We make handling trucks for timber, steel and board yards and sell them through dealers.
Our dealers' customers store long packs in narrow aisles, and they ask for a seated omnidirectional multi-way forklift: a battery reach truck with a cab that also travels sideways.

1. Rated load 4,500 kg at a load centre of 600 mm, in packs up to 1,200 mm deep.
2. Set packs down at 5,900 mm. At least 1,700 mm of lift must be possible before the truck grows taller.
3. With the forks low, no higher than 3,400 mm and no wider than 3,300 mm, for yard doors.
4. Sideways in the aisle, truck and pack together take at most 2,700 mm from front to back. The truck must also pick a pack off the floor in front of it.
5. Fork spread set from the seat: over the outer faces 650 mm or less, up to at least 2,600 mm.
6. Laden, travel at 7 km/h and lift at 0.18 m/s. The change from lengthwise to sideways travel, standing and laden, takes no more than 3 s.
7. It takes the battery our dealers stock: lead-acid, 80 V, 500 Ah, 1,312 x 405 x 904 mm high, 1,341 kg, craned in from above.
8. Indoor use on smooth, level concrete, one shift a day.
9. Service mass with battery at most 9,500 kg, for our customers' floors.
10. Stability to ISO 22915-3; overhead protection to ISO 6055. If power fails or the driver presses stop, the truck brakes and the load stays up.
11. Dealers service on site. Steering, drives and oil must be open to inspection without lifting the cab off.
12. 120 trucks a year, at a works cost of no more than 45,000 euros each. Processes and suppliers are open.

## Design

**Carrying the pack inside the truck**

The aisle sets the layout. A 1,200 mm pack and the truck share 2,700 mm, so the pack has to travel over the truck. I make a U: two low arms in front, a block behind, and a mast between the arms. I measure y from the arm tips. Drawn back, the fork face lies at 1,179 and the fork tips 21 mm ahead of the arms.

Something has to push the pack out. One choice is a fixed mast with scissors on the carriage. The load then hangs 0.9 m ahead of the rails when in and 2.2 m when out: 44 kN x 2.2 m = 97 kN m in the mast instead of 40. I move the whole mast instead, on a trolley in channels along the arms. The stroke follows from the forks. The ribs behind their shanks end at y 1,279, and spread forks must come down in front of the arms, so 1,300 mm leaves 21 mm.

The trolley rollers stand 550 mm apart. About the rear pair, 4,500 kg at 1.36 m and roughly 3,085 kg of mast and carriages at 0.5 m put 68 kN on each front roller and lift each rear one with 31 kN. The front rollers therefore run on a 6 mm strip of 450 HB wear steel.

Behind the trolley only 30 mm remain, too little for a reach cylinder. An oil motor turns a cross shaft with a pinion on a rack at each side. Moving 7,585 kg takes about 1.5 kN of rolling drag and 3 kN to reach 0.2 m/s in half a second. The drive is rated at 8 kN, which is 400 N m at the 50 mm pitch radius. The motor's 12 mm pin in the 35 mm shaft then sees 101 MPa in shear.

At full reach the load's moment about the front wheels is 4,500 kg x 0.956 m = 4.3 t m. The battery at the very back gives 2.5 t m. The cross member that joins the two sides is 150 and 200 mm thick for the same reason: 735 kg, another 1.4 t m.

**5,900 mm of lift under a 3,400 mm door**

A two-stage mast needs about 2,920 mm of stroke a stage. With rollers still 525 mm apart at full lift, it would stand about 3,730 mm high. Three stages stand 3,055. The carriage first rises 2,000 in the inner mast, then two stages of 2,250 follow, which makes 6,500 in all.

At full lift the load's 40 kN m puts about 38 kN on each roller between the stages. The rails are of 25MnV mast steel, yield 450 MPa. The outer ones are sawn from rolled channel. The I sections inside are webs and flanges, laser-cut and welded, with the seams ground flush where rollers run. No rolling order is needed for 120 trucks.

The centre cylinder has a 100 mm bore and lifts the carriage by chains at twice its own speed. It needs about 142 bar laden. The two outer cylinders of 70 mm bore need about 163, so one valve section feeds all three and the carriage rises first. At 0.21 m/s the outer pair takes 2 x 3,848 mm² x 105 mm/s = 48 l/min, or 13 kW at that pressure; the pump motor has 25.4. Each lift chain carries up to 30 kN and breaks at 169.

The forks hang on a carriage 2,940 mm wide, made of flat bars. Each fork is 150 x 50 mm: 13.2 kN m on 62,500 mm³ is 212 MPa, so I buy them forged in 42CrMo4 and proof-loaded. One chain loop moves both, one fork on each run, along bronze shoes. Two tilt cylinders push 350 mm below the pivots. They give 54 kN m at 200 bar, and load, forks and carriage need about 38. The 40 mm pivot pins see some 24 MPa in shear.

**Four corners that steer**

A single steered wheel at the middle of the rear would stand where the 1,312 mm battery goes. So I use four stations, the rear two driven. A rocking axle would even out the floor, but on smooth concrete I save its cost and bolt all four to the frame.

Each station turns through 180 degrees. A cylinder on a lever reaches dead centre there, so a worm gearmotor pulls a chain, 11 to 37 teeth. Its 490 N m become 1,650 at the wheel, with a peak of 2,400. I estimate 1,830 to swivel a laden drive tyre on dry concrete. At the peak the chain pulls 12.8 kN and breaks at 95. The worm holds the angle without a brake.

The traction motor stands still on the block, and only the gearbox and wheel below it swivel, so no power cable twists. Two wheels at 670 N m and 228.5 mm radius push 5.9 kN; rolling 12,850 kg at 2 % takes 2.5. The motor with brake and encoder reaches 1,017 mm, which is why the seat box above it tops out at 1,120.

**Plate, sheet and what I buy**

Arms and block are cut S355 plate, folded where a skirt turns a corner, and welded. Only the slewing-ring seats are milled afterwards, so that motor, ring and gearbox line up. Cab and cabinet are folded S235. Pins and stubs are turned. Motors, gearboxes, slewing rings, rollers, cylinders, valves and controllers are bought. The cab roof is 8 mm steel with a 15 mm polycarbonate pane lapping it by 40.

Steering cables run inside the arms. Eight hoses hang in a loop between cabinet and mast, and those for tilt and spread go on over pulleys to the carriage. Spring-applied brakes fall in without power, and the valves shut.

Assembly starts with the welded chassis. The nested mast rolls in from the front, then come the front end stops, reach drive, wheel stations, wide carriage, oil and electrics, cab and battery. Deck covers, belly covers, a hatch in each side of the rear block and one in the cab's rear wall open the steering and drives. The hood unscrews from the cabinet for the oil side, and a hatch in the cabinet's front wall opens the pump.

**Against the brief**

1. Load: met for forks, rated 2 x 2,250 kg; chains, 5.6 times their pull against 5 in ISO 3691-1; and cylinders, 163 bar under a relief valve of 200. Rails, frame and the carriage with forks fully spread still need their stress and fatigue worked out; stability is under 10.
2. Height: met, 6,555 mm at the top of the forks. The truck stays at 3,055 for the first 1,925 mm with level forks. Over the rest of the free lift the carriage stands up to 75 mm above the mast.
3. Door: met, 3,055 high and 2,990 wide over the carriage's end bosses.
4. Aisle: met, 2,331 mm, and about 2,415 tilted fully back. Floor pick-up needs level forks and is to be tested laden. Two degrees of forward tilt would swing low, spread forks back by some 31 mm, more than the 21 they have to the arms. So the tilt cylinders' stroke of 30 mm ends at level forks, which gives up the forward tilt. The pack's weight bends forks and carriage the same way, by 1.9 to 2.4 degrees at rated load. If all of that turned the shanks about the tilt pivots, they would swing 30 to 38 mm and strike the arms. Before release their true swing must be worked out and, if it passes 21 mm, the ribs made shallower; then the test must show that they clear.
5. Spread: met, 560 to 2,900.
6. Travel 8 km/h and lift 0.21 m/s: met by calculation. The quarter turn takes 1.9 s at 47 degrees a second, but above the rated torque: to be tested.
7. Battery: missed for a plain tray, met for size, mass and craning in (1,317 x 411 mm clear). The tray as drawn needs two M16 threads in the rear wall for the hold-down bolts, two M8 threads on top for the lid's screws and a notch for the plug; that is to be checked on the dealers' stock. So that a plain tray fits too, the truck's own box must clamp it by the rim, hold the lid and let the cable in over the edge; how far that raises the lid is to be worked out.
8. Floor and duty: the rigid stations rely on the smooth floor; on a bad one, tyres and frame take it up. There is no oil cooler, so a full shift is to be tested. Whether the battery's 40 kWh last that long is to be worked out.
9. Mass: met on paper. I aim at 7,750 kg, but my tally comes to about 8,350; the scales decide.
10. Stability: to be tested. I estimate tipping at a 4.7 % slope at full lift and reach, against 4 asked, and full back tilt uses most of that margin. Before release I must work this out with the mast's 1.7 degrees of lean; if it falls under 4, the cross member must grow. The roof is to be tested too. Braking and load holding are designed in and to be tested. The brakes give 2 x 60 N m x 30 / 0.2285 m = 15.8 kN, or 1.2 m/s² laden, like a 12.5 % slope: the speed allowed at height must be worked out so that a stop can't tip the truck.
11. Service: met for inspection. Without hatches of their own, the rear steering gearmotors would be reached only from below, 147 mm over the floor, and the pump stands behind the tank. So each side of the rear block has an opening of 116 x 280 mm to its gearmotor, and the cabinet's front wall one of 220 x 220 to the pump; with the forks on the floor, the carriage lies below that hatch. Repairs through these three are to be tested.
12. Cost: not costed; parts and hours have to be priced against the 45,000 euros. Rigid stations, cut plate without tooling and bought drives serve it.

The model that follows still lacks the changes to the battery box. I won't release it before they are in.

design.py (build123d, millimetres) builds the pieces and their assembly, and ends with product, the parts list, where each made piece names the folder of its shop programs. Its other words: bodies: what moves as one, the first standing still; joins: how the copies of a body hold; joints: a tree, each at 0 in the pose drawn; stops: copies that meet at the end of a range; loops: pins that close a linkage; couples: gears, screws, belts and cables; rolls: how it runs on the floor; cables: drawn only; order: each copy with the way it comes from, and how far; show: about six seconds of the product at work; along: threaded on before the wire is fixed; carries: the load of its use; yearly: how many are made in a year; spec: the ratings, loads, sizes and flows of such a product; drives: what moves each axis; tools: tool points with their payload. Part 1 of 7:

FILE: design.py
"""Seated multi-directional reach truck, 4.5 t. x runs across to the cab side, y from the arm tips to the rear."""
import math

from build123d import *


PAYLOAD, LOAD_CENTRE = 4500, 600
LENGTH = 2300
PITCH = {4: 0.7, 5: 0.8, 6: 1, 8: 1.25, 10: 1.5, 12: 1.75, 16: 2, 18: 1.5, 20: 2.5, 22: 1}
CLEAR = {4: 4.5, 5: 5.5, 6: 6.6, 8: 9, 10: 11, 12: 13.5, 16: 17.5, 20: 22}

# Deck arms
ARM_IN, ARM_OUT, ARM_LONG, ARM_CORNER = 678, 1220, 1400, 110
DECK_TOP, DECK_T, DECK_EDGE, ARM_LOW, SKIRT_LOW = 485, 15, 6, 170, 378
DECK_LOW = DECK_TOP - DECK_T
SKIRT_T, SKIRT_R, WEB_T, FLOOR_T = 10, 25, 15, 20
CROSS_T, CROSS_FLOOR_T = 150, 200  # the cross member joins the two sides and balances the load at full reach and lift
ARCH_END, NOSE_FOOT = 478, 187
LAMP_SLOT, LASH_HOLE, LASH_Z = (78, 36), 16, (262, 300, 338)
HATCH, HATCH_AT, HATCH_SCREWS = (250, 128), (730, 286), (220, 98)
COVER_D, COVER_SCREWS = 380, 340
DECK_HATCH, DECK_HATCH_AT, DECK_FRAME = (345, 810), (998, 915), (395, 840, 10)
DECK_HATCH_SCREWS = [(x, y) for x in (-157, 157) for y in (-390, 0, 390)]
CHANNEL_H, CHANNEL_W, CHANNEL_T, CHANNEL_END = 165, 60, 20, 2040
CHANNEL_BACK, CHANNEL_Z = ARM_IN + CHANNEL_W, DECK_LOW - CHANNEL_H / 2
STOP, STOP_X, STRIP_T = (36, 34, 26), ARM_IN + 21, 6
BAY_LONG, BAY_OFF = 380, 275  # the bay of a steering gearmotor, and how far it begins from its station
BELLY, BELLY_SCREWS = (300, 356), (330, 280)  # service opening underneath

# Rear block and step
BLOCK_OUT = (1280, 1245)  # the cab side is the wider one
BLOCK_TOP, TOP_T, BLOCK_LOW, BLOCK_ARCH, BLOCK_ARCH_Z = 637, 20, 135, 1810, 420
TOP_LOW, BLOCK_REAR = BLOCK_TOP - TOP_T, LENGTH - WEB_T
BOX_LOW, WELL_FRONT = 165, 1859
BLOCK_HATCH, BLOCK_HATCH_AT, BLOCK_HATCH_SCREWS = (116, 280), (1506, 430), (140, 220)  # to the steering gearmotor, in front of the step
STEP_Y, STEP_OUT, STEP_Z, STEP_T = (1595, 1895), 1400, 357, 10
DUCT_W, DUCT_Y, DUCT_Z = 80, 2230, 405  # cable way across the rear
TROUGH_X, TROUGH_Y, TROUGH_Z, TROUGH_WALL = 734, (1960, 2170), 545, 778  # it leads the cables past a drive wheel, whose tyre ends at z 457 and gearbox at x 786
RISER_D, RISER, ARM_WAY = 70, (800, 1850), (800, 300)  # cable ways through the top plates and along the arms

# Wheel stations
FRONT_X, FRONT_Y, REAR_X, REAR_Y = 982, 235, 1025, 2070
FRONT_TYRE, FRONT_RIM, FRONT_WIDE, TWIN_X = 343, 203.2, 127, 76
REAR_TYRE, REAR_RIM, REAR_WIDE, REAR_OFFSET = 457, 308, 229, 25
CHEEK_X, CHEEK_T, CROWN_Z, CROWN_T, CROWN_WIDE = 145, 20, 357, 25, 160
AXLE_D, HUB_DISH, CAP_SCREWS = 50, 12, 100
AXLE_FLAT, AXLE_KEEPER = 20, (45, 30, 12)
HUB_BEARING = (50, 110, 27)
SLEW_D, SLEW_OD, SLEW_B, SLEW_INNER, SLEW_OUTER, SLEW_N, SLEW_SINK = 160, 295, 35, 184, 270, 12, 10.8
SEAT_T, SEAT_BORE, RING_T, RING_BORE, HUB_BORE = 25, 230, 18, 150, 110
REGISTER, PILOT_PLAY = (SLEW_OD + 0.05, 2), 0.05  # milled after welding; motor, ring, hub and gearbox are centred on each other
HOLD_DOWNS = [(790, 1500), (1220, 1500), (1220, 2250)]  # for the mill's clamps, under the cab
SLEW_TOP = DECK_LOW - SEAT_T + REGISTER[1]
RING_Z, REAR_RISE = CROWN_Z + CROWN_T, TOP_LOW + REGISTER[1] - SLEW_TOP
CHAIN_Z, MOUNT_Z, MOUNT_T, MOUNT_W = RING_Z + RING_T / 2, 335, 15, 300
# ISO 606 chains: pitch, roller, inner width, width over an inner link, plate height, pin, pin length, tooth width
CHAIN_20B = (31.75, 19.05, 19.56, 29.01, 26.4, 10.19, 43.2, 18.5)  # it breaks at 95 kN; steering pulls 8.8 and at the peak 12.8, which are 30 and 43 MPa in its joints
CHAIN_10B = (15.875, 10.16, 9.65, 13.28, 14.7, 5.08, 19.6, 9.1)
RING_TEETH, PINION_TEETH, STEER_LINKS = 37, 11, 50
WORM_BOX, WORM_HIGH, WORM_SCREWS, WORM_JOURNAL, WORM_PILOT = (215, 180), 120, (244, 110), 55, 126
WORM_CENTRES, WORM_WHEEL, WORM_PLUG = 85, 145, (15, 180, -85)  # a worm stage of this centre distance bears 490 N m
SPLINE, PINION_BOSS, PINION_SCREW_Z = (8, 42, 48, 8), (77, 40), -21  # ISO 14, 8 x 42 x 48: 490 N m and at the peak 713 put 35 and 51 MPa on its flanks
STEER_TAKE_UP, NUT_BAR = 12, (24, 140, 12)  # the gearmotor slides to tighten its chain
JACKS, JACK_Z = 70, MOUNT_Z - 22  # two screws in the bulkhead push it there and take the chain's pull
SCALE_RING, SCALE_TRACK, SCALE_SCREWS = (262, 338, 5), 298, 280  # a magnetic ring on the large sprocket; its track runs round the rim, outside the screws
SENSOR_Y, SENSOR_SCREWS, SENSOR_GAP, SENSOR_WAY = 212, 56, 1, (822, 430)  # its read head, and the hole for the head's lead
HELICAL, BEVEL, LAY_X = (30, 100), (12, 108), 130  # pitch radii in the drive gearbox
WHEEL_BOLTS, WHEEL_FACE = 140, 10
MOTOR_D, MOTOR_HIGH, MOTOR_SCREWS, MOTOR_SHAFT = 210, 290, 300, 30
BRAKE_D, BRAKE_HIGH, BRAKE_SCREWS, ENCODER_SCREWS = 165, 66, 145, 68

# Reach trolley
REACH, TROLLEY_X, TROLLEY_T, TROLLEY_Z = 1300, 636, 30, (190, 465)
TROLLEY_ROLLERS = (1390, 1940)
ROLLER_D, TROLLEY_ROLLER_D, ROLLER_BORE, ROLLER_W, STUB_SPIGOT = 124.5, 118, 60, 40, 24  # rollers are sold in steps of 0.3 and are chosen to suit each channel
SIDE_ROLLER, SIDE_HOLDER = (34, 24, 12), (48, 34)  # the axial roller in the end of each stub: diameter, width and pin; its holder
SIDE_PLAY, SIDE_PROUD, SHIM_T, HOLDER_TIGHT = 0.5, 1, 1, 0.06  # the play to the web is set by choosing the shim under the holder, which is pressed onto it
ROLLER_Z = CHANNEL_Z + STRIP_T / 2
MODULE, REACH_TEETH, RACK_TEETH, RACK_X, RACK_W, RACK_H, BACKLASH = 4, 25, 112, 686, 30, 24, 1
SHAFT_D, SHAFT_Y, SHAFT_HALF, SHAFT_LEAD_IN, PIN_D = 35, 1830, 715, 0.5, 12
RACK_TOP = DECK_LOW - CHANNEL_H
SHAFT_Z = RACK_TOP - RACK_H + MODULE - MODULE * REACH_TEETH / 2
ORBIT_LONG, ORBIT_SCREWS = 170, 150
REAR_BEAM, REAR_BEAM_AT = (100, 150, 10), (1955, 375)
HEIGHT_AT, HEIGHT_BOX, HEIGHT_SCREWS = (516, 1622), (100, 80, 105), 124  # draw-wire encoder under the carriage

# Mast
MAST_Y, MAST_LOW, MAST_TOP, MAST_X = 1392, 130, 3055, 410
# The outer rails are channels. The middle and inner ones are I sections, whose flanges nest in those of the stage outside them.
# Each stage runs on a roller at its own foot and on one at the head of the stage that carries it; at full lift they are 525 apart.
# With the rated load at full lift the mast leans 1.7 degrees and forks and carriages give 1.9 to 2.4; the tilt takes back 5.
RAIL_H, RAIL_W, RAIL_T, RAIL_WEB_T, RAIL_STEEL = 175, 80, 25, 15, "25MnV"  # it yields at 450 MPa and bears 1,040 under a roller, against 910 at the rated load
SET_BACK = RAIL_T + 3  # of the middle stage
MAST_BACK, RAIL_Y, MIDDLE_Y = MAST_Y + RAIL_H, MAST_Y + RAIL_H / 2, MAST_Y + RAIL_H / 2 + SET_BACK
MIDDLE_X, MIDDLE_W, INNER_X, INNER_W = 318, 95, 256, 85  # the outer faces of the webs, and the widths of the flanges
STAGE, FREE_LIFT, FORKS_UP = 2250, 2000, 350
FOOT_ROLLER_Z, HEAD_ROLLER_Z = 200, 2975
MIDDLE_NOTCH, NOTCH_R = 2790, 20  # from here up the middle rail's front flange is cut back to the web, to make room for the head roller
FOOT_NOTCH, OUTER_NOTCH = 290, 2 * HEAD_ROLLER_Z - MAST_TOP  # likewise for the foot rollers and the outer rail's head roller
STUB_PLATE_T, HEAD_SPIGOT = 20, 40  # the outer mast's head rollers go in last, each on a plate
SIDE_T, FOOT_TOP, HEAD_LOW, TIE_T, TOP_TIE_T, TIE_BACK = 20, 1000, 2290, 50, 35, 1850
MIDDLE_TIES, MIDDLE_TIE_T, MIDDLE_HEAD, HEAD_T = (330, 1500), 40, 2950, 60
GUSSET_X, GUSSET_T, GUSSET_HIGH = 298, 25, 190  # behind the middle rail's web, clear of the ram
INNER_TIES, INNER_TIE, INNER_BOW, INNER_FOOT, FOOT_T, COLLAR_Z = (1400, 2338, 2945), (100, 20), 24, 210, 50, 1440
BOW_X, COLLAR_X, COLLAR_GAP = (85, 160), 128, 0.5  # the slopes of an inner tie's bow; the collar's half width, and its root gap on those slopes
OVERRUN = 10  # from the end of a stroke to the stop that keeps carriage and inner mast in their channels
CARRIAGE_STOP, CARRIAGE_STOP_AT, MAST_STOP_T = (30, 25), (180, 3020), 40
# Laden, the free lift takes 142 bar and the main lift 163, so that the carriage rises first; the relief valve opens at 200.
MAIN_X, MAIN_Y, MAIN_RAM = 368, 1640, (80, 70, 60, 2620)  # tube, bore, rod, length
FREE_Y, FREE_RAM, CROSSHEAD_Z, CROSSHEAD_W = 1480, (112, 100, 70, 1280), 1830, 148
SHEAVE_D, SHEAVE_W, LEAF, ANCHOR_UP, ANCHOR_HEAD = 150, 50, 22, 30, 48  # a tread of five pitches, to ISO 4347
ANCHOR_LONG, ANCHOR_HOLE = 130, (5, 120)  # the stud; the hole for its split pin, and how far that lies under the head
SHEAVE_BEARING = (40, 68, 38)  # its inner ring slides on; the outer one's press takes 0.016 of a clearance of 0.045 to 0.070
MAIN_SHEAVE, FREE_SHEAVE_X = (235, 1694, 2850), 100
PULLEY_Z, PULLEY_D, PULLEY_W, HOSE_X, HOSE_D = 1975, 150, 116, (-42, -14, 14, 42), 10
GUARD_HALF, GUARD_HIGH = PULLEY_W / 2 + 6.5, 190
LIFT_HOSE_D, HEAD_PULLEY, CARRIER_PORT_Z = 17, (86, MAIN_SHEAVE[1]), 985  # the pulleys' bolts go in through the sheaves' pin bores
# The hoses to the mast hang in a loop between two plates with eight unions each
BRACKET_AT, SHELF_AT, UNION_PLATE_T, UNION_HIGH = (-465, 1790, 1810), (-617, 1675, 1050), 20, 35
UNIONS, LOOP_LEAD = [(x, y) for y in (-45, -15, 15, 45) for x in (-15, 15)], (0, -68)

# Lift carriage and wide carriage
CARRIER_Y, CARRIER_T, CARRIER_LOW, CARRIER_X, ROLLER_PLATE_T = 1342, 45, 620, 164, 30
CARRIER_ROLLERS, LUG_Z = (700, 1300), 830
ANCHOR_WINDOW, ANCHOR_WINDOW_Z = (72, 170), 815  # room for a spanner on the anchors' nuts; a chain lug reaches into each
EAR_Z, TAB_LOW, RIB_X, RIB_T, RIB_BACK = (1105, 1300), 1210, 446, 20, 1495  # a rib behind each tab spreads the ear's moment over the plate's height
PIVOT, TILT_FRONT, TILT_REAR, TILT_X, TILT = (1400, 1400), (1310, 1050), (1617, 1050), 516, (-5, 0)  # tilted forward, low and spread forks would strike the arms
PIN_TIGHT, HUB_TIGHT, SHEAVE_TIGHT, BUSH_TIGHT = 0.03, 0.02, 0.02, 0.06  # pins in their bores, turning outer rings in their seats, bushes
PIVOT_PLAY, KEEPER_R = 0.04, 30  # a pivot pin slides in, and a screw through its head keeps it from turning
TYRE_TIGHT = 0.09  # tyre bands are sold about 0.2 under their rims
PIVOT_D, TILT_PIN_D, EAR_T, GRIP, FRAME_CHEEK_T = 40, 30, 40, 92, 25
BEAM_Y, BEAM_HALF, BEAM_H, BEAM_T, BEAM_R, BACK_T, BEAM_LIP = 1235, 1470, 132, 30, 2.5, 25, 16
BEAM_LOW, BEAM_TOP = 882, 1372
BEAM_MID, STRUT_Y, STRUT_T = (BEAM_LOW + BEAM_TOP) / 2, BEAM_Y + BEAM_T + BACK_T, 15
STRUT_X, STRUT_W, OUTER_STRUT_T = (655, 1000), 135, 30
END_BOSS_D = 25  # at the inner edge of each beam's end
TOP_BAR_Z, TOP_BAR_T = 1450, 30
FORK_LONG, FORK_W, FORK_T, FORK_TOP, FORK_TIP, FORK_X = 1200, 150, 50, 1440, 12, 155
FORK_LOW, FORK_NOSE = FORKS_UP + 5, 45
FORK_RIB, GREASE_OFF = (50, 50), -42  # width and depth of the rib behind the free shank; the grease ways lie beside it
SHOE_T, SHOE_LEG, SHOE_PLAY, SHOE_ROOM = 5, 14, 1, 0.4  # a bronze shoe lines each hook; its play on the beam, and its room in the hook
SHOE_W, SHOE_Y, SHOE_Z = BEAM_T + SHOE_PLAY + 2 * SHOE_T, BEAM_Y + BEAM_T / 2, (BEAM_LOW - SHOE_PLAY - SHOE_T, BEAM_TOP + SHOE_T)
FORK_BACK, HOOK_LOW = SHOE_Y - (SHOE_W + SHOE_ROOM) / 2, SHOE_Z[0] - 30
SPREAD = (560, 2900)  # over the forks' outer faces
SPREAD_TEETH, SPREAD_LINKS, SPREAD_Y, SET_SCREW_Z = 18, 366, 1267, -16
IDLER_BOX, CLAMP_T, CLAMP_Y, CLAMP_SCREWS = (170, 136, 6), 20, 1205, 50
SLIDE, SLIDE_HOLE, SLIDE_SCREWS, SPREAD_TAKE_UP = (80, 40, 8, 110), 65, (-40, 40), 15  # legs, wall and length of the angle that carries an idler
DOG_T, DOG_SCREWS = 8, (-6, 24)
CAMERA_BOX, CAMERA_Z = (130, 67, 3), (385, 760)

# Cab
CAB_IN, CAB_OUT, CAB_TOP, CAB_T, CAB_R, BASE_T, ROOF_T = 745, 1445, 2440, 4, 6, 8, 8
CAB_LOW, ROOF_LOW = BLOCK_TOP + BASE_T, CAB_TOP - ROOF_T
PILLAR, MID_PILLAR, MID_PILLAR_Y = 50, 30, 1562
FLOOR_Z, TREAD_Z, WELL_X, WELL_Y, SEAT_BOX_Y, SEAT_BOX_Z, DASH_Z, CONSOLE_X = 835, 733, 1350, 1565, 1880, 1120, 1440, 950
FRONT_WINDOW = [(700, 1474), (1322, 1474, 55), (1360, 1780, 500), (1366, 2342, 60), (700, 2342)]
QUARTER_WINDOW = [(1350, 1474), (1528, 1474, 40), (1528, 2312, 40), (1350, 2312)]
SIDE_WINDOW = [(1596, 1490, 40), (1968, 1490, 50), (2022, 1720, 400), (2030, 2297, 60), (1596, 2297, 40)]
REAR_WINDOW = [(785, 1490, 50), (1357, 1490, 50), (1357, 2325, 60), (785, 2325, 50)]
ROOF_WINDOW = [(900, 1560, 60), (1270, 1560, 60), (1270, 2215, 60), (900, 2215, 60)]
ROOF_PANE_T, ROOF_LAP, ROOF_BED, ROOF_FRAME_T = 15, 40, 3, 4  # the pane is part of the overhead guard, ISO 6055: it lies on the roof all round
ROOF_SCREWS = [(x, y) for x in (878, 1292) for y in (1660, 1888, 2115)] + [(x, y) for x in (1000, 1170) for y in (1538, 2237)]
DOORWAY = [(1456, FLOOR_Z), (WELL_Y, FLOOR_Z), (WELL_Y, TREAD_Z), (1853, TREAD_Z), (1886, 1090, 20), (1995, 1135), (2244, 1152, 25), (2244, 2350, 40), (1456, 2335, 40)]
CAB_SCREWS = [(1000, 1440), (1240, 1440), (1000, 1830), (1240, 1830), (790, 2200), (1240, 2200)]
RAIL_D, RAIL_R, GRAB_Y, GRAB_Z, GRAB_BACK, GRAB_LEAN, GRAB_SUNK = 22, 40, 1432, (1455, 1808), 1550, 12, 2
HIP_SCREWS, HIP_BENDS, HIP_OFF = [(1915, 1070), (2270, 1220)], [(1915, 1195), (2270, 1330)], 8
MOTOR_HATCH, MOTOR_HATCH_AT, MOTOR_HATCH_SCREWS = (350, 410), (REAR_X, 885), (370, 430)
JUNCTION_AT, JUNCTION_SCREWS = (850, 1940), 130
SEAT_AT, SEAT_SCREWS = (1178, 2030), (240, 200)
WHEEL_AT, STICK_AT, STOP_AT, KEY_AT, DISPLAY_AT = (1190, 1450), (850, 1660), (900, 1800), (820, 1800), (850, 1490)
DASH_EDGE, DASH_T, COLUMN_SCREWS = 1500, 8, (100, 60)  # 650 from the backrest, and 590 of knee room under it
PEDALS, MONITOR_AT, CAB_FAN_AT = [(1080, 1560), (1240, 1560)], (820, 1760), (850, 2150)
WORK_LAMPS, SPOT_AT = [(800, 1455, 0), (1410, 1480, 90), (1370, 2255, 180)], (1380, 2060)
GROMMET_WALL = 3
HARNESS_D, LEAD_D, HOSE_PORT_D = 30, 10, 70  # clear bores of the grommets
LAMP_LEADS = [(800, 1500), (1365, 1480), (1370, 2210), (1324, 2060)]

# Cabinet, battery and what they hold
CABINET_IN, CABINET_SEAM, CABINET_TOP, CABINET_T, SHOULDER = -650, -1015, 1392, 3, (-1205, 1340)
CABINET_LOW = BLOCK_TOP + 6
CABINET_SCREWS = [(-930, 1422), (-720, 1730), (-990, 2275), (-790, 2275)]
HOOD_SCREWS, VENT_FAN = (690, 1040, 1330), (2050, 1200)
END_GRILLE, END_LOUVRES, PULL_AT, PULL = (-1121, 1257), (-1130, 728), (-1100, 1080), (84, 44)  # in the hood's rear end
HORN_AT = (-920, 1240)
BATTERY, BATTERY_AT = (1312, 405, 904), (19.5, 2082.5)
KERB_TOP, BATTERY_WALL, BATTERY_SIDE_T, BATTERY_LEAD_IN = 940, 15, 10, (12, 8)  # the box reaches over the battery's centre of mass, and its rim is bevelled
BATTERY_LOCKS, LOCK_Z, LOCK_BOSS = (-450, 450), 1335, (60, 25, 74)  # two bolts hold the battery down and two knurled screws its lid
PLUG, PLUG_PORT, SOCKET_SCREWS = (110, 46), (2195, 1335), 128
LID_VENTS, HANDLES = (-560, -190, 190, 560), [(-190, 2010), (215, 2010)]
# The tank is filled with 55 l; at full lift 30 are left, 240 over the mouth of the suction pipe.
TANK, TANK_AT, TANK_SCREWS, DRAIN_AT = (230, 480, 560), (-1085, 1682), (170, 498), (-80, 188)
TANK_BASE_T, TANK_RIM, TANK_GASKET_T, TANK_LID_T, BAFFLE_X = 12, (25, 10), 2, 20, 10
PUMP_AT, PUMP_HIGH, PUMP_SCREWS, VALVE_SCREWS = (-838, 1570), 440, 290, (90, 240)
PUMP_FLANGE, PUMP_BOLTS, PUMP_BOLT_HOLE = 174, 146, 14.3  # SAE B two-bolt flange, ISO 3019-1, for M12
PUMP_HATCH, PUMP_HATCH_AT, PUMP_HATCH_SCREWS = (260, 260), (PUMP_AT[0], 1170), (240, 240)  # in the cabinet's front wall, above the lowered carriage
PANEL_Y, PANEL_Z, PANEL_T, PANEL_OFF = (1735, 2290), (665, 1380), 10, 30
SINK, SINKS_AT, SINK_SCREWS = (500, 200, 28), [(2012, 775), (2012, 1075)], (400, 120)  # behind the panel
PANEL_FAN, PANEL_FAN_SCREWS, PANEL_FANS_AT = (80, 25, 76), (71.5, 71.5), [(2030 + 90 * k, 925) for k in range(3)]  # side, depth and bore
PANEL_SCREWS = [(y, z) for y in (1750, 2275) for z in (958, 1368)]
PANEL_UNITS = {  # size and places on the panel
    "Pump inverter": ((232, 275, 85), [(1856, 808)]),
    "Traction inverter": ((145, 212, 75), [(2055, 775), (2210, 775)]),
    "Steering controller": ((125, 150, 55), [(1808 + 135 * k, 1045) for k in range(4)]),
    "Converter": ((100, 180, 60), [(1795, 1240)]),
    "Contactor": ((70, 110, 80), [(2095, 1220)]),
    "Main fuse": ((44, 130, 40), [(2170, 1220)]),
    "Minus bar": ((70, 140, 45), [(2245, 1220)]),
    "Fuse block": ((160, 60, 40), [(1950, 1338)]),
    "Precharge": ((60, 80, 45), [(2075, 1335)]),
}
BOARD_PLUGS = {"24 V": (-74, -70), "Fan": (-46, -70), "Encoders": (-20, -70), "Valves": (47, -70), "CAN": (-75, 70), "Brakes": (-47, 70), "Contactor": (-20, 70), "Stop": (24, 70), "Cab": (65, 70)}
BOARD, BOARD_AT, BOARD_RISE = (200, 160, 1.6), (1952, 1215), 10
BOARD_HOLES = [(94 * i, 74 * j) for i in (-1, 0, 1) for j in (-1, 1)]


# ---------------------------------------------------------------- sketches and places
ON = (Align.CENTER, Align.CENTER, Align.MIN)
UNDER = (Align.CENTER, Align.CENTER, Align.MAX)
UP, DOWN, RIGHT, LEFT, BACK, AHEAD = (0, 0, 1), (0, 0, -1), (1, 0, 0), (-1, 0, 0), (0, 1, 0), (0, -1, 0)
HANDS = (1, -1)


def outline(*corners):
    """A face through corners (x, y) or (x, y, radius)."""
    with BuildSketch(mode=Mode.PRIVATE) as face:
        Polygon(*[c[:2] for c in corners], align=None)
        for c in corners:
            if len(c) > 2:
                fillet(face.vertices().sort_by_distance((c[0], c[1], 0))[0], c[2])
    return face.sketch


def both_halves(*corners):
    """A face that is symmetric about x = 0, from the corners of its right half."""
    return outline(*corners, *[(-c[0], *c[1:]) for c in reversed(corners)])


def span(x0, x1, y0, y1, r=0):
    return outline(*[c + ((r,) if r else ()) for c in ((x0, y0), (x1, y0), (x1, y1), (x0, y1))])


def bent(t, r, *path):
    """The section of a sheet along path, t thick to the left of it, with the inner radius r."""
    points = [Vector(p) for p in path]
    lefts = [Vector(0, 0, 1).cross((b - a).normalized()) for a, b in zip(points, points[1:])]
    near, far = [], []
    for k, p in enumerate(points):
        a, b = lefts[max(k - 1, 0)], lefts[min(k, len(lefts) - 1)]
        q, turn = p + (a + b) * (t / (1 + a.dot(b))), a.cross(b).Z
        radii = [(), ()] if abs(turn) < 1e-6 else [(r + t,), (r,)][::1 if turn > 0 else -1]
        near.append((p.X, p.Y, *radii[0]))
        far.append((q.X, q.Y, *radii[1]))
    return outline(*near, *reversed(far))


def holes(d, points):
    with Locations(*points):
        Circle(d / 2, mode=Mode.SUBTRACT)


def window(at, size, r):
    with Locations(at):
        RectangleRounded(*size, r, mode=Mode.SUBTRACT)


def rod(d, start, way, long, mode=Mode.ADD):
    with Locations(aim(start, way)):
        Cylinder(d / 2, long, align=ON, mode=mode)


def bore(d, starts, way, deep):
    with Locations(*[aim(p, way) for p in starts]):
        Cylinder(d / 2, deep, align=ON, mode=Mode.SUBTRACT)


def block(x0, x1, y0, y1, z0, z1, mode=Mode.ADD):
    with Locations(((x0 + x1) / 2, (y0 + y1) / 2, (z0 + z1) / 2)):
        Box(abs(x1 - x0), abs(y1 - y0), abs(z1 - z0), mode=mode)


def turned(*profile):
    """Half a section (radius, height), for a revolve about z."""
    return Plane.XZ * outline(*profile)


def ring(pcd, n, start=0, at=(0, 0)):
    return [(at[0] + pcd / 2 * math.cos(a), at[1] + pcd / 2 * math.sin(a)) for a in (math.radians(start + 360 * k / n) for k in range(n))]


def grid(size, at=(0, 0)):
    return [(at[0] + i * size[0] / 2, at[1] + j * size[1] / 2) for i in (-1, 1) for j in (-1, 1)]


def pair(apart, at=(0, 0)):
    return [(at[0] + i * apart / 2, at[1]) for i in (-1, 1)]


def lifted(points, z):
    return [(*p[:2], z) for p in points]


def aim(at, way):
    """The place whose z points along way."""
    return Location(Plane(at, x_dir=BACK if abs(way[0]) > 0.7 else RIGHT, z_dir=way))


def level(z):
    return Pos(0, 0, z)


def side(x):
    """For a plate drawn in (y, z); its thickness runs to +x."""
    return Location(Plane.YZ.offset(x))


def front(y):
    """For a plate drawn in (x, z); its thickness runs to -y."""
    return Location(Plane.XZ.offset(-y))


def sides(x, t):
    return [side(x), side(-x - t)]


def fronts(y, t):
    return [front(y + t), Pos(0, y, 0) * Rot(0, 0, 180) * front(0)]


def levels(z, t):
    return [level(z), level(z + t) * Rot(0, 180, 0)]


def screws(place, points, z, way=UP):
    """Screws at points of a placed piece, with their heads toward way."""
    return [place * aim(p, way) for p in lifted(points, z)]


def pitch_radius(chain, teeth):
    return chain[0] / 2 / math.sin(math.pi / teeth)


def chain_loop(chain, n1, n2, links):
    """The distance of two sprockets, and the pins of the chain round them."""
    p, r1, r2 = chain[0], pitch_radius(chain, n1), pitch_radius(chain, n2)
    apart = links * p / 2
    for _ in range(40):
        a = math.asin((r1 - r2) / apart)
        apart = (links - n1 * (0.5 + a / math.pi) - n2 * (0.5 - a / math.pi)) * p / 2 / math.cos(a)
    run, wrap, pins = apart * math.cos(a) / p, n2 * (0.5 - a / math.pi), []
    for s in range(links):
        if s < run:
            pins.append(Vector(r1 * math.sin(a), r1 * math.cos(a)) + Vector(math.cos(a), -math.sin(a)) * s * p)
        elif s < run + wrap:
            pins.append(Vector(apart, 0) + Vector(0, r2).rotate(Axis.Z, -math.degrees(a) - (s - run) * 360 / n2))
        elif s < 2 * run + wrap:
            pins.append(Vector(apart + r2 * math.sin(a), -r2 * math.cos(a)) - Vector(math.cos(a), math.sin(a)) * (s - run - wrap) * p)
        else:
            pins.append(Vector(0, -r1).rotate(Axis.Z, math.degrees(a) - (s - 2 * run - wrap) * 360 / n1))
    return apart, pins


def sprocket_outline(chain, teeth, first=0):
    """ISO 606 teeth, with a roller's seat at the angle first."""
    pitch, roller = chain[:2]
    seat, flank, t = 0.505 * roller + 0.1, 0.12 * roller * (teeth + 2), math.radians(62 - 45 / teeth)
    p = pitch_radius(chain, teeth)
    end, centre = Vector(p - seat * math.cos(t), seat * math.sin(t)), Vector(p - (seat + flank) * math.cos(t), (seat + flank) * math.sin(t))
    r = p + (pitch * (1 - 1.6 / teeth) - roller) / 2
    turn = math.atan2(centre.Y, centre.X) - math.acos((centre.length ** 2 + r ** 2 - flank ** 2) / (2 * centre.length * r))
    tip = Vector(r * math.cos(turn), r * math.sin(turn))
    on = centre + ((end + tip) / 2 - centre).normalized() * flank
    flip = lambda v: Vector(v.X, -v.Y)
    gap = [Edge.make_three_point_arc(flip(tip), flip(on), flip(end)), Edge.make_three_point_arc(flip(end), (p - seat, 0), end),
           Edge.make_three_point_arc(end, on, tip), Edge.make_line(tip, flip(tip).rotate(Axis.Z, 360 / teeth))]
    return Face(Wire([e.rotate(Axis.Z, first + 360 * k / teeth) for k in range(teeth) for e in gap]))


def involute_outline(module, teeth, backlash):
    """20 degree teeth, the first one along x."""
    pitch = module * teeth / 2
    base, root, tip = pitch * math.cos(math.radians(20)), pitch - 1.25 * module, pitch + module
    involute = lambda r: math.tan(a := math.acos(min(base / r, 1))) - a
    half = lambda r: (math.pi * module - 2 * backlash) / 4 / pitch + involute(pitch) - involute(r)
    flank = [Vector(r * math.cos(half(r)), r * math.sin(half(r))) for r in (root, *(base + (tip - base) * (k / 6) ** 1.5 for k in range(7)))]
    flank[0] = flank[0].rotate(Axis.Z, math.degrees(0.2 * module / root))  # the root widens as the hob leaves it
    other = [Vector(v.X, -v.Y) for v in flank]
    tooth = [Edge.make_line(*other[:2]), Edge.make_spline(other[1:]), Edge.make_three_point_arc(other[-1], (tip, 0), flank[-1]),
             Edge.make_spline(flank[:0:-1]), Edge.make_line(flank[1], flank[0]),
             Edge.make_three_point_arc(flank[0], Vector(root, 0).rotate(Axis.Z, 180 / teeth), other[0].rotate(Axis.Z, 360 / teeth))]
    return Face(Wire([e.rotate(Axis.Z, 360 * k / teeth) for k in range(teeth) for e in tooth]))


STEER_APART, STEER_PINS = chain_loop(CHAIN_20B, RING_TEETH, PINION_TEETH, STEER_LINKS)
STEER_APART = round(STEER_APART)
RING_PHASE = 90 + math.degrees(math.atan2(STEER_PINS[0].Y, STEER_PINS[0].X))
PINION_PHASE = 90 + math.degrees(math.atan2((last := max(STEER_PINS, key=lambda v: v.X)).Y, last.X - STEER_APART))
SPREAD_APART, SPREAD_PINS = chain_loop(CHAIN_10B, SPREAD_TEETH, SPREAD_TEETH, SPREAD_LINKS)
SPREAD_R = pitch_radius(CHAIN_10B, SPREAD_TEETH)
ARM_BAY, BLOCK_BAY, BAY_AXIS = FRONT_Y + BAY_OFF, REAR_Y - BAY_OFF, STEER_APART - BAY_OFF
STOP_REACH = math.sqrt((TROLLEY_ROLLER_D / 2) ** 2 - (ROLLER_Z - RACK_TOP - CHANNEL_T - STOP[2]) ** 2) + STOP[1] / 2
STOP_Y = (TROLLEY_ROLLERS[0] - REACH - STOP_REACH, TROLLEY_ROLLERS[1] + STOP_REACH)
TROLLEY_NECK, FOOT_NECK, STUB_NECK = (room - ROLLER_W - SIDE_PROUD - SIDE_PLAY
                                      for room in (CHANNEL_BACK - CHANNEL_T - TROLLEY_X - TROLLEY_T, MAST_X - RAIL_T - MIDDLE_X, MIDDLE_X - RAIL_WEB_T - INNER_X))
STUB_SEAT = ROLLER_W - 1
SIDE_ROLLER_Z = SIDE_HOLDER[1] + 1 + SIDE_PROUD - SIDE_ROLLER[0] / 2
TILT_LONG = TILT_REAR[0] - TILT_FRONT[0]


def tilt_stroke(angle):
    """How far the tilt cylinders run out for a forward tilt of the forks."""
    eye = Vector(TILT_FRONT[0] - PIVOT[0], TILT_FRONT[1] - PIVOT[1]).rotate(Axis.Z, angle) + Vector(PIVOT)
    return (eye - Vector(TILT_REAR)).length - TILT_LONG


# ---------------------------------------------------------------- chassis
def make_deck(hand=1):
    r = SKIRT_R + SKIRT_T
    with BuildPart() as deck:
        with BuildSketch():
            add(outline((hand * ARM_IN, 0), (hand * (ARM_OUT - ARM_CORNER), 0, r), (hand * ARM_OUT, ARM_CORNER, r), (hand * ARM_OUT, ARM_LONG), (hand * ARM_IN, ARM_LONG)))
        extrude(amount=DECK_T)
        rim = deck.edges().group_by(Axis.Z)[-1].filter_by(lambda e: e.center().Y < ARM_LONG - 1 and abs(e.center().X) > ARM_IN + 1)
        chamfer(rim, DECK_EDGE)
        bore(COVER_D, [(hand * FRONT_X, FRONT_Y, 0)], UP, DECK_T)
        with BuildSketch():
            with Locations((hand * DECK_HATCH_AT[0], DECK_HATCH_AT[1])):
                RectangleRounded(*DECK_HATCH, 8)
        extrude(amount=DECK_T, mode=Mode.SUBTRACT)
    return deck.part


def make_right_deck():
    return make_deck(-1)


def make_arm_skirt():
    with BuildPart() as skirt:
        extrude(Plane.XY.offset(ARM_LOW) * bent(SKIRT_T, SKIRT_R, (700, 0), (ARM_OUT - ARM_CORNER, 0), (ARM_OUT, ARM_CORNER), (ARM_OUT, ARM_LONG)), DECK_LOW - ARM_LOW)
        with BuildSketch(Plane.XZ):
            add(outline((690, 0), (1300, 0), (1300, SKIRT_LOW), (848, SKIRT_LOW, 40), (795, NOSE_FOOT), (690, NOSE_FOOT)))
            add(span(690, CHANNEL_BACK - CHANNEL_T, RACK_TOP + CHANNEL_T, DECK_TOP))
            with Locations((908, 425)):
                RectangleRounded(*LAMP_SLOT, 8)
            with Locations(*[(779, z) for z in LASH_Z]):
                Circle(LASH_HOLE / 2)
        extrude(amount=-SKIRT_T - 20, mode=Mode.SUBTRACT)
        with BuildSketch(Plane.YZ.offset(ARM_OUT)):
            add(outline((0, 0), (ARCH_END, 0), (ARCH_END, ARM_LOW), (445, SKIRT_LOW, 45), (0, SKIRT_LOW)))
            with Locations((236, 423)):
                RectangleRounded(*LAMP_SLOT, 8)
            with Locations(*[(497, z) for z in LASH_Z]):
                Circle(LASH_HOLE / 2)
            with Locations(HATCH_AT):
                RectangleRounded(*HATCH, 8)
        extrude(amount=-2 * ARM_CORNER, mode=Mode.SUBTRACT)
    return skirt.part


def make_right_arm_skirt():
    with BuildPart() as skirt:
        add(mirror(make_arm_skirt(), Plane.YZ, mode=Mode.PRIVATE))
    return skirt.part


def make_hatch_frame():
    with BuildPart() as frame:
        with BuildSketch():
            RectangleRounded(HATCH[0] + 30, HATCH[1] + 30, 10)
            window((0, 0), (HATCH[0] - 60, HATCH[1] - 30), 15)
            holes(6, grid(HATCH_SCREWS))
        extrude(amount=SKIRT_T)
    return frame.part


def make_hatch():
    with BuildPart() as hatch:
        with BuildSketch():
            RectangleRounded(HATCH[0] - 3, HATCH[1] - 3, 7)
        extrude(amount=SKIRT_T)
        with Locations(*lifted(grid(HATCH_SCREWS), SKIRT_T)):
            CounterSinkHole(CLEAR[6] / 2, 1.12 * 6, counter_sink_angle=90)
    return hatch.part


def make_deck_cover():
    with BuildPart() as cover:
        Cylinder(COVER_D / 2 - 2, DECK_T, align=ON)
        with Locations(*lifted(ring(COVER_SCREWS, 4, 45), DECK_T)):
            CounterSinkHole(CLEAR[8] / 2, 1.12 * 8, counter_sink_angle=90)
    return cover.part


def make_deck_frame():
    """It closes the arm's box section under the hatch."""
    with BuildPart() as frame:
        with BuildSketch():
            Rectangle(*DECK_FRAME[:2])
            for y in (-195, 195):
                window((0, y), (250, 280), 40)
            holes(8, DECK_HATCH_SCREWS)
        extrude(amount=DECK_FRAME[2])
    return frame.part


def make_deck_hatch():
    with BuildPart() as hatch:
        with BuildSketch():
            RectangleRounded(DECK_HATCH[0] - 3, DECK_HATCH[1] - 3, 7)
        extrude(amount=DECK_T)
        with Locations(*lifted(DECK_HATCH_SCREWS, DECK_T)):
            CounterSinkHole(CLEAR[8] / 2, 1.12 * 8, counter_sink_angle=90)
    return hatch.part


def with_register(blank, at, z, way):
    """The seat of a slewing ring, in the face of a plate that lies at z."""
    with BuildPart() as plate:
        add(blank)
        bore(REGISTER[0], [(*at, z)], way, REGISTER[1])
    return plate.part


def bearing_seat_blank():
    out, at = ARM_OUT - SKIRT_T, (FRONT_X, FRONT_Y)
    with BuildPart() as seat:
        with BuildSketch():
            add(outline((CHANNEL_BACK, SKIRT_T), (out - ARM_CORNER - 10, SKIRT_T), (out, SKIRT_T + ARM_CORNER + 10), (out, ARM_BAY - WEB_T), (CHANNEL_BACK, ARM_BAY - WEB_T)))
            holes(SEAT_BORE, [at])
            holes(10, ring(SLEW_OUTER, SLEW_N, 0, at))
            holes(8, ring(COVER_SCREWS, 4, 45, at))
            holes(6, pair(SENSOR_SCREWS, (FRONT_X, FRONT_Y + SENSOR_Y)))
        extrude(amount=SEAT_T)
    return seat.part


def make_bearing_seat():
    return with_register(bearing_seat_blank(), (FRONT_X, FRONT_Y), 0, UP)


def make_right_bearing_seat():
    return with_register(bearing_seat_blank(), (FRONT_X, FRONT_Y), SEAT_T, DOWN)


def channel(high, wide, t, long):
    """A rolled mast channel along z: its back on x = 0, open toward +x. Its tracks are left unpainted, and greased."""
    h = high / 2
    with BuildPart() as rail:
        extrude(outline((0, -h), (wide, -h), (wide, t - h), (t, t - h), (t, h - t), (wide, h - t), (wide, h), (0, h)), long)
    return rail.part


def make_reach_channel():
    long = CHANNEL_END - SKIRT_T
    with BuildPart() as rail:
        add(channel(CHANNEL_H, CHANNEL_W, CHANNEL_T, long))
        for way in HANDS:  # drilled in both flanges, so that one piece serves both arms
            bore(CLEAR[16], [(CHANNEL_BACK - STOP_X, way * CHANNEL_H / 2, y - SKIRT_T) for y in STOP_Y], (0, -way, 0), CHANNEL_T)
    return rail.part


def make_reach_stop():
    with BuildPart() as stop:
        with BuildSketch():
            Rectangle(*STOP[:2])
            holes(16, [(0, 0)])
        extrude(amount=STOP[2])
    return stop.part


def make_wear_strip():
    """The track of the front trolley roller, which bears 68 kN."""
    with BuildPart() as strip:
        extrude(span(ARM_IN, CHANNEL_BACK - CHANNEL_T, STOP_Y[0] + STOP[1] / 2 + 2, STOP_Y[1] - STOP[1] / 2 - 2), STRIP_T)
    return strip.part


def make_arm_web():
    with BuildPart() as web:
        with BuildSketch():
            add(outline((SKIRT_T, NOSE_FOOT + 8), (100, BOX_LOW), (BLOCK_REAR, BOX_LOW), (BLOCK_REAR, DECK_LOW), (CHANNEL_END, DECK_LOW), (CHANNEL_END, RACK_TOP), (SKIRT_T, RACK_TOP)))
            window((DUCT_Y, DECK_LOW), (DUCT_W, 2 * (DECK_LOW - DUCT_Z) + DUCT_W), 20)
            holes(SHAFT_D + 5, [(SHAFT_Y, SHAFT_Z)])  # the cross shaft is pushed in here
        extrude(amount=WEB_T)
    return web.part


def make_cable_trough():
    with BuildPart() as trough:
        extrude(Plane.XZ * bent(3, 5, (CHANNEL_BACK - WEB_T, DECK_LOW), (TROUGH_WALL, DECK_LOW), (TROUGH_WALL, TOP_LOW - 2)), (TROUGH_Y[1] - TROUGH_Y[0]) / 2, both=True)
    return trough.part


def make_rack():
    step, slope = math.pi * MODULE, math.tan(math.radians(20))
    half = step / 4 + BACKLASH / 4
    with BuildPart() as rack:
        with BuildSketch():
            add(span(-step, RACK_TEETH * step, -MODULE, RACK_H - MODULE))
            with GridLocations(step, 0, RACK_TEETH, 1, align=(Align.MIN, Align.MIN)):
                add(both_halves((half + MODULE * slope, -MODULE), (half - 1.25 * MODULE * slope, 1.25 * MODULE)), mode=Mode.SUBTRACT)
        extrude(amount=RACK_W)
    return rack.part


def make_rack_guard():
    with BuildPart() as guard:
        extrude(span(SKIRT_T, WELL_FRONT, RACK_TOP - 28, RACK_TOP), 8)
    return guard.part


def make_arm_bulkhead():
    with BuildPart() as wall:
        with BuildSketch():
            add(span(CHANNEL_BACK, ARM_OUT - SKIRT_T, ARM_LOW + FLOOR_T, DECK_LOW))
            window((FRONT_X, CHAIN_Z), (270, 56), 12)  # for the chain
            holes(12, pair(JACKS, (FRONT_X, JACK_Z)))
            holes(20, [SENSOR_WAY])
            with Locations((DECK_HATCH_AT[0], DECK_LOW)):
                Rectangle(DECK_FRAME[0] + 1, 2 * DECK_FRAME[2], mode=Mode.SUBTRACT)
            holes(RISER_D, [ARM_WAY])
        extrude(amount=WEB_T)
    return wall.part


def belly_opening(at):
    window(at, BELLY, 15)
    holes(6, grid(BELLY_SCREWS, at))


def make_arm_floor():
    with BuildPart() as floor:
        with BuildSketch():
            add(span(CHANNEL_BACK, ARM_OUT - SKIRT_T, ARCH_END, ARM_LONG))
            belly_opening((FRONT_X, ARM_BAY + BAY_LONG / 2))
        extrude(amount=FLOOR_T)
    return floor.part


def make_belly_cover():
    with BuildPart() as cover:
        with BuildSketch():
            RectangleRounded(BELLY_SCREWS[0] + 24, BELLY[1] + 16, 12)
            holes(CLEAR[6], grid(BELLY_SCREWS))
        extrude(amount=3)
    return cover.part


def make_gearmotor_plate():
    with BuildPart() as plate:
        with BuildSketch():
            add(span(-MOUNT_W / 2, MOUNT_W / 2, -BAY_AXIS, BAY_LONG - BAY_AXIS))
            SlotCenterToCenter(STEER_TAKE_UP, WORM_PILOT + 0.6, rotation=90, mode=Mode.SUBTRACT)
            with Locations(*grid(WORM_SCREWS)):
                SlotCenterToCenter(STEER_TAKE_UP, CLEAR[10], rotation=90, mode=Mode.SUBTRACT)
        extrude(amount=MOUNT_T)
    return plate.part


def make_nut_bar():
    with BuildPart() as bar:
        with BuildSketch():
            RectangleRounded(*NUT_BAR[:2], 4)
            holes(10, [(0, k * WORM_SCREWS[1] / 2) for k in HANDS])
        extrude(amount=NUT_BAR[2])
    return bar.part


def make_block_front(out=BLOCK_OUT[0]):
    with BuildPart() as wall:
        with BuildSketch():
            add(outline((CHANNEL_BACK, ARM_LOW), (out, ARM_LOW), (out, TOP_LOW), (ARM_IN, TOP_LOW), (ARM_IN, DECK_LOW), (CHANNEL_BACK, DECK_LOW)))
            holes(RISER_D, [ARM_WAY])
        extrude(amount=WEB_T)
    return wall.part


def make_right_block_front():
    return make_block_front(BLOCK_OUT[1])


def make_block_floor(out=BLOCK_OUT[0]):
    with BuildPart() as floor:
        with BuildSketch():
            add(outline((CHANNEL_BACK, 1320), (ARM_OUT + 10, 1320, 20), (out, ARM_LONG), (out, ARM_LONG + WEB_T), (out - WEB_T, ARM_LONG + WEB_T), (out - WEB_T, BLOCK_ARCH), (CHANNEL_BACK, BLOCK_ARCH)))
            belly_opening((REAR_X, BLOCK_BAY - BAY_LONG / 2))
        extrude(amount=TOP_T)
    return floor.part


def make_right_block_floor():
    return make_block_floor(BLOCK_OUT[1])


def make_block_bulkhead(out=BLOCK_OUT[0]):
    with BuildPart() as wall:
        with BuildSketch():
            add(span(CHANNEL_BACK, out - WEB_T, ARM_LOW, CHAIN_Z + REAR_RISE - 30))
            holes(12, pair(JACKS, (REAR_X, JACK_Z + REAR_RISE)))
            holes(RISER_D, [ARM_WAY])
        extrude(amount=WEB_T)
    return wall.part


def make_right_block_bulkhead():
    return make_block_bulkhead(BLOCK_OUT[1])


def make_block_side():
    start = ARM_LONG + WEB_T
    with BuildPart() as wall:
        with BuildSketch():
            add(outline((start, BLOCK_LOW), (BLOCK_ARCH, BLOCK_LOW), (BLOCK_ARCH, 300), (1880, BLOCK_ARCH_Z, 40), (BLOCK_REAR, BLOCK_ARCH_Z), (BLOCK_REAR, TOP_LOW), (start, TOP_LOW)))
            holes(LASH_HOLE, [(BLOCK_ARCH - 35, 228)])
            window(BLOCK_HATCH_AT, BLOCK_HATCH, 15)
            holes(6, grid(BLOCK_HATCH_SCREWS, BLOCK_HATCH_AT))
        extrude(amount=WEB_T)
    return wall.part


def make_block_hatch():
    with BuildPart() as hatch:
        with BuildSketch():
            RectangleRounded(BLOCK_HATCH_SCREWS[0] + 20, BLOCK_HATCH[1] + 16, 10)
            holes(CLEAR[6], grid(BLOCK_HATCH_SCREWS))
        extrude(amount=3)
    return hatch.part


def make_block_inner_wall():
    with BuildPart() as wall:
        extrude(span(ARM_LONG + WEB_T, BLOCK_REAR, DECK_LOW, TOP_LOW), WEB_T)
    return wall.part


def top_plate_blank(k, motor_bore=SEAT_BORE):
    """The first carries the cab, the second cabinet, tank and pump."""
    at = (REAR_X, REAR_Y)
    drain = (TANK_AT[0] + DRAIN_AT[0], TANK_AT[1] + DRAIN_AT[1])
    openings = [(12, CAB_SCREWS), (8, HOLD_DOWNS)], [(8, CABINET_SCREWS + grid(TANK_SCREWS, TANK_AT)), (12, ring(PUMP_SCREWS, 4, 45, PUMP_AT)), (40, [drain])]
    with BuildPart() as plate:
        with BuildSketch():
            add(span(ARM_IN, BLOCK_OUT[k], ARM_LONG, LENGTH))
            holes(motor_bore, [at])
            holes(RISER_D + 2 * GROMMET_WALL, [RISER])
            holes(10, ring(SLEW_OUTER, SLEW_N, 0, at))
            holes(12, ring(MOTOR_SCREWS, 4, 45, at))
            holes(6, pair(SENSOR_SCREWS, (REAR_X, REAR_Y - SENSOR_Y)))
            for d, points in openings[k]:
                holes(d, [(abs(x), y) for x, y in points])
        extrude(amount=TOP_T)
    return plate.part


def make_top_plate():
    return with_register(top_plate_blank(0), (REAR_X, REAR_Y), 0, UP)


def make_right_top_plate():
    return with_register(top_plate_blank(1), (REAR_X, REAR_Y), TOP_T, DOWN)


def make_rear_plate():
    with BuildPart() as wall:
        with BuildSketch():
            add(outline((-CHANNEL_BACK, BOX_LOW), (CHANNEL_BACK, BOX_LOW), (CHANNEL_BACK, BLOCK_ARCH_Z, 30), (BLOCK_OUT[0], BLOCK_ARCH_Z), (BLOCK_OUT[0], TOP_LOW),
                        (-BLOCK_OUT[1], TOP_LOW), (-BLOCK_OUT[1], BLOCK_ARCH_Z), (-CHANNEL_BACK, BLOCK_ARCH_Z, 30)))
        extrude(amount=WEB_T)
    return wall.part


def make_cross_plate():
    with BuildPart() as wall:
        extrude(span(WEB_T - CHANNEL_BACK, CHANNEL_BACK - WEB_T, BOX_LOW, DECK_LOW), CROSS_T)
    return wall.part

def make_cross_floor():
    with BuildPart() as floor:
        extrude(span(WEB_T - CHANNEL_BACK, CHANNEL_BACK - WEB_T, CHANNEL_END + CROSS_T, BLOCK_REAR), CROSS_FLOOR_T)
    return floor.part


def make_battery_floor():
    with BuildPart() as floor:
        with BuildSketch():
            add(span(-ARM_IN, ARM_IN, WELL_FRONT, BLOCK_REAR))
            holes(20, pair(900, (0, 1950)))  # drains
        extrude(amount=DECK_T)
    return floor.part


BATTERY_ENDS = (CABINET_IN + 1, ARM_IN + BATTERY_SIDE_T)  # over the side walls of the box


def make_battery_kerb():
    """Drawn as seen from behind."""
    near, far, step = -BATTERY_ENDS[1], -BATTERY_ENDS[0], BLOCK_TOP - 2
    with BuildPart() as kerb:
        extrude(outline((-ARM_IN, DECK_TOP), (ARM_IN, DECK_TOP), (ARM_IN, step), (far, step), (far, KERB_TOP), (near, KERB_TOP), (near, BLOCK_TOP), (-ARM_IN, BLOCK_TOP)), BATTERY_WALL)
        chamfer(kerb.edges().group_by(Axis.Z)[-1].sort_by(Axis.Y)[-1], BATTERY_LEAD_IN[0])
    return kerb.part


def make_battery_back():
    near, far, top = BATTERY_ENDS[0], CAB_IN - 3, CABINET_TOP - CABINET_T - 2
    with BuildPart() as back:
        with BuildSketch():
            add(outline((near, TOP_LOW), (ARM_IN, TOP_LOW), (ARM_IN, BLOCK_TOP), (far, BLOCK_TOP), (far, top), (near, top)))
            holes(CLEAR[16], [(BATTERY_AT[0] + x, LOCK_Z) for x in BATTERY_LOCKS])
        extrude(amount=BATTERY_WALL)
        chamfer(back.edges().group_by(Axis.Z)[-1].sort_by(Axis.Y)[-1], BATTERY_LEAD_IN[0])
    return back.part


def make_battery_side():
    half = (BLOCK_REAR - WELL_FRONT - BATTERY_WALL) / 2
    with BuildPart() as wall:
        extrude(span(-half, half, BLOCK_TOP, KERB_TOP), BATTERY_SIDE_T)
        chamfer(wall.edges().group_by(Axis.Z)[-1].sort_by(Axis.Y)[-1], BATTERY_LEAD_IN[1])
    return wall.part


def make_step_cheek():
    with BuildPart() as cheek:
        extrude(outline((BLOCK_OUT[0], STEP_Z - 30), (STEP_OUT, STEP_Z - 30), (STEP_OUT + 10, 500, 300), (STEP_OUT - 5, BLOCK_TOP - 4), (BLOCK_OUT[0], BLOCK_TOP - 4),
                        (BLOCK_OUT[0], 600), (BLOCK_OUT[0] + 28, 515, 200), (BLOCK_OUT[0], 430)), STEP_T)
    return cheek.part


def make_step_tread():
    wide, long = STEP_OUT - BLOCK_OUT[0] - 4, STEP_Y[1] - STEP_Y[0] - STEP_T
    with BuildPart() as tread:
        extrude(Plane.XZ * bent(4, 5, (wide, -28), (wide, 0), (0, 0), (0, -28)), -long)
        bore(14, [(wide / 2 + 28 * i, long / 2 + 36 * j, 0) for i in (-1, 0, 1) for j in range(-3, 4)], DOWN, 4)
    return tread.part


# ---------------------------------------------------------------- wheel stations
def slew_ring(outer):
    """Crossed roller ring; the outer one is screwed from below, the inner one from above."""
    p, h, c = (SLEW_D + SLEW_OD) / 4, 10, SLEW_B / 2
    with BuildPart() as part:
        if outer:
            revolve(turned((p + 0.25, 0), (SLEW_OD / 2, 0), (SLEW_OD / 2, SLEW_B - 0.6), (SLEW_OD / 2 - 0.6, SLEW_B), (p + 0.25, SLEW_B), (p + 0.25, c + h), (p + 0.25 + h, c), (p + 0.25, c - h)), Axis.Z)
        else:
            revolve(turned((SLEW_D / 2, 0), (p - 0.25, 0), (p - 0.25, c - h), (p, c - h), (p + h, c), (p, c + h), (p - 0.25, c + h), (p - 0.25, SLEW_B), (SLEW_D / 2, SLEW_B)), Axis.Z)
        starts = lifted(ring(SLEW_OUTER, SLEW_N), 0) if outer else lifted(ring(SLEW_INNER, SLEW_N), SLEW_B)
        bore(CLEAR[10], starts, UP if outer else DOWN, SLEW_B)
        bore(17.5, starts, UP if outer else DOWN, SLEW_SINK)
    return part.part


def make_slew_outer_ring():
    return slew_ring(True)


def make_slew_inner_ring():
    return slew_ring(False)


def make_steering_hub():
    high, pilot, spigot, r = SLEW_TOP - SLEW_B - RING_Z - RING_T, RING_BORE / 2 - 0.2, SLEW_D / 2 - 0.02, HUB_BORE / 2
    with BuildPart() as hub:
        revolve(turned((r + 1, -8), (pilot - 1, -8), (pilot, -7), (pilot, 0), (104, 0), (104, high), (spigot, high), (spigot, high + 14), (spigot - 1, high + 15), (r, high + 15), (r, -7)), Axis.Z)
        bore(CLEAR[10], lifted(ring(SLEW_INNER, SLEW_N), 0), UP, high)
    return hub.part


def pilot_boss(d, high):
    """A centring spigot on z = 0 for a bore of d, with its lead-in."""
    with BuildPart() as boss:
        Cylinder((d - PILOT_PLAY) / 2, high, align=ON)
        chamfer(boss.edges().group_by(Axis.Z)[-1], 1)
    return boss.part


def make_steering_sprocket():
    with BuildPart() as sprocket:
        with BuildSketch():
            add(sprocket_outline(CHAIN_20B, RING_TEETH, RING_PHASE))
            holes(RING_BORE, [(0, 0)])
            holes(CLEAR[10], ring(SLEW_INNER, SLEW_N))
            holes(5, ring(SCALE_SCREWS, 4, 45))
        extrude(amount=RING_T)
    return sprocket.part


def make_scale_ring():
    with BuildPart() as scale:
        add(sleeve(*SCALE_RING))
        with Locations(*lifted(ring(SCALE_SCREWS, 4, 45), SCALE_RING[2])):
            CounterSinkHole(CLEAR[5] / 2, 1.12 * 5, counter_sink_angle=90)
    return scale.part


SEAT_LOW, SENSOR_PLUG = DECK_LOW - SEAT_T, (0, 16, -15)


def make_angle_sensor():
    """It hangs over the scale ring and reads the station itself, so that play or a break in the drive is seen."""
    with BuildPart() as head:
        with BuildSketch():
            RectangleRounded(SENSOR_SCREWS + 16, 20, 6)
            holes(CLEAR[6], pair(SENSOR_SCREWS))
        extrude(amount=-6)
        extrude(span(-18, 18, SCALE_TRACK / 2 + 1 - SENSOR_Y, 0, 4), RING_Z + RING_T + SCALE_RING[2] + SENSOR_GAP - SEAT_LOW)
        rod(12, SENSOR_PLUG, AHEAD, 20)
    return head.part


def hub_sprocket(chain, teeth, hub, long, first=0):
    """Teeth about z = 0, the hub below them."""
    with BuildPart() as sprocket:
        extrude(level(-chain[7] / 2) * sprocket_outline(chain, teeth, first), chain[7])
        rod(hub, (0, 0, 0), DOWN, long - chain[7] / 2)
    return sprocket.part


def spline_outline(play=0):
    """Straight splines, centred on their root, the first one along x."""
    count, root, tip, wide = SPLINE
    with BuildSketch(mode=Mode.PRIVATE) as face:
        with PolarLocations(0, count // 2, angular_range=180):
            Rectangle(2 * tip, wide + play)
        Circle(tip / 2 + 5 * play, mode=Mode.INTERSECT)
        Circle((root + play) / 2)
    return face.sketch


def make_steering_pinion():
    with BuildPart() as pinion:
        add(hub_sprocket(CHAIN_20B, PINION_TEETH, *PINION_BOSS))
        extrude(spline_outline(0.04), PINION_BOSS[1], both=True, mode=Mode.SUBTRACT)
        bore(8, [(SPLINE[2] / 2, 0, PINION_SCREW_Z)], RIGHT, PINION_BOSS[0])
    return pinion.part
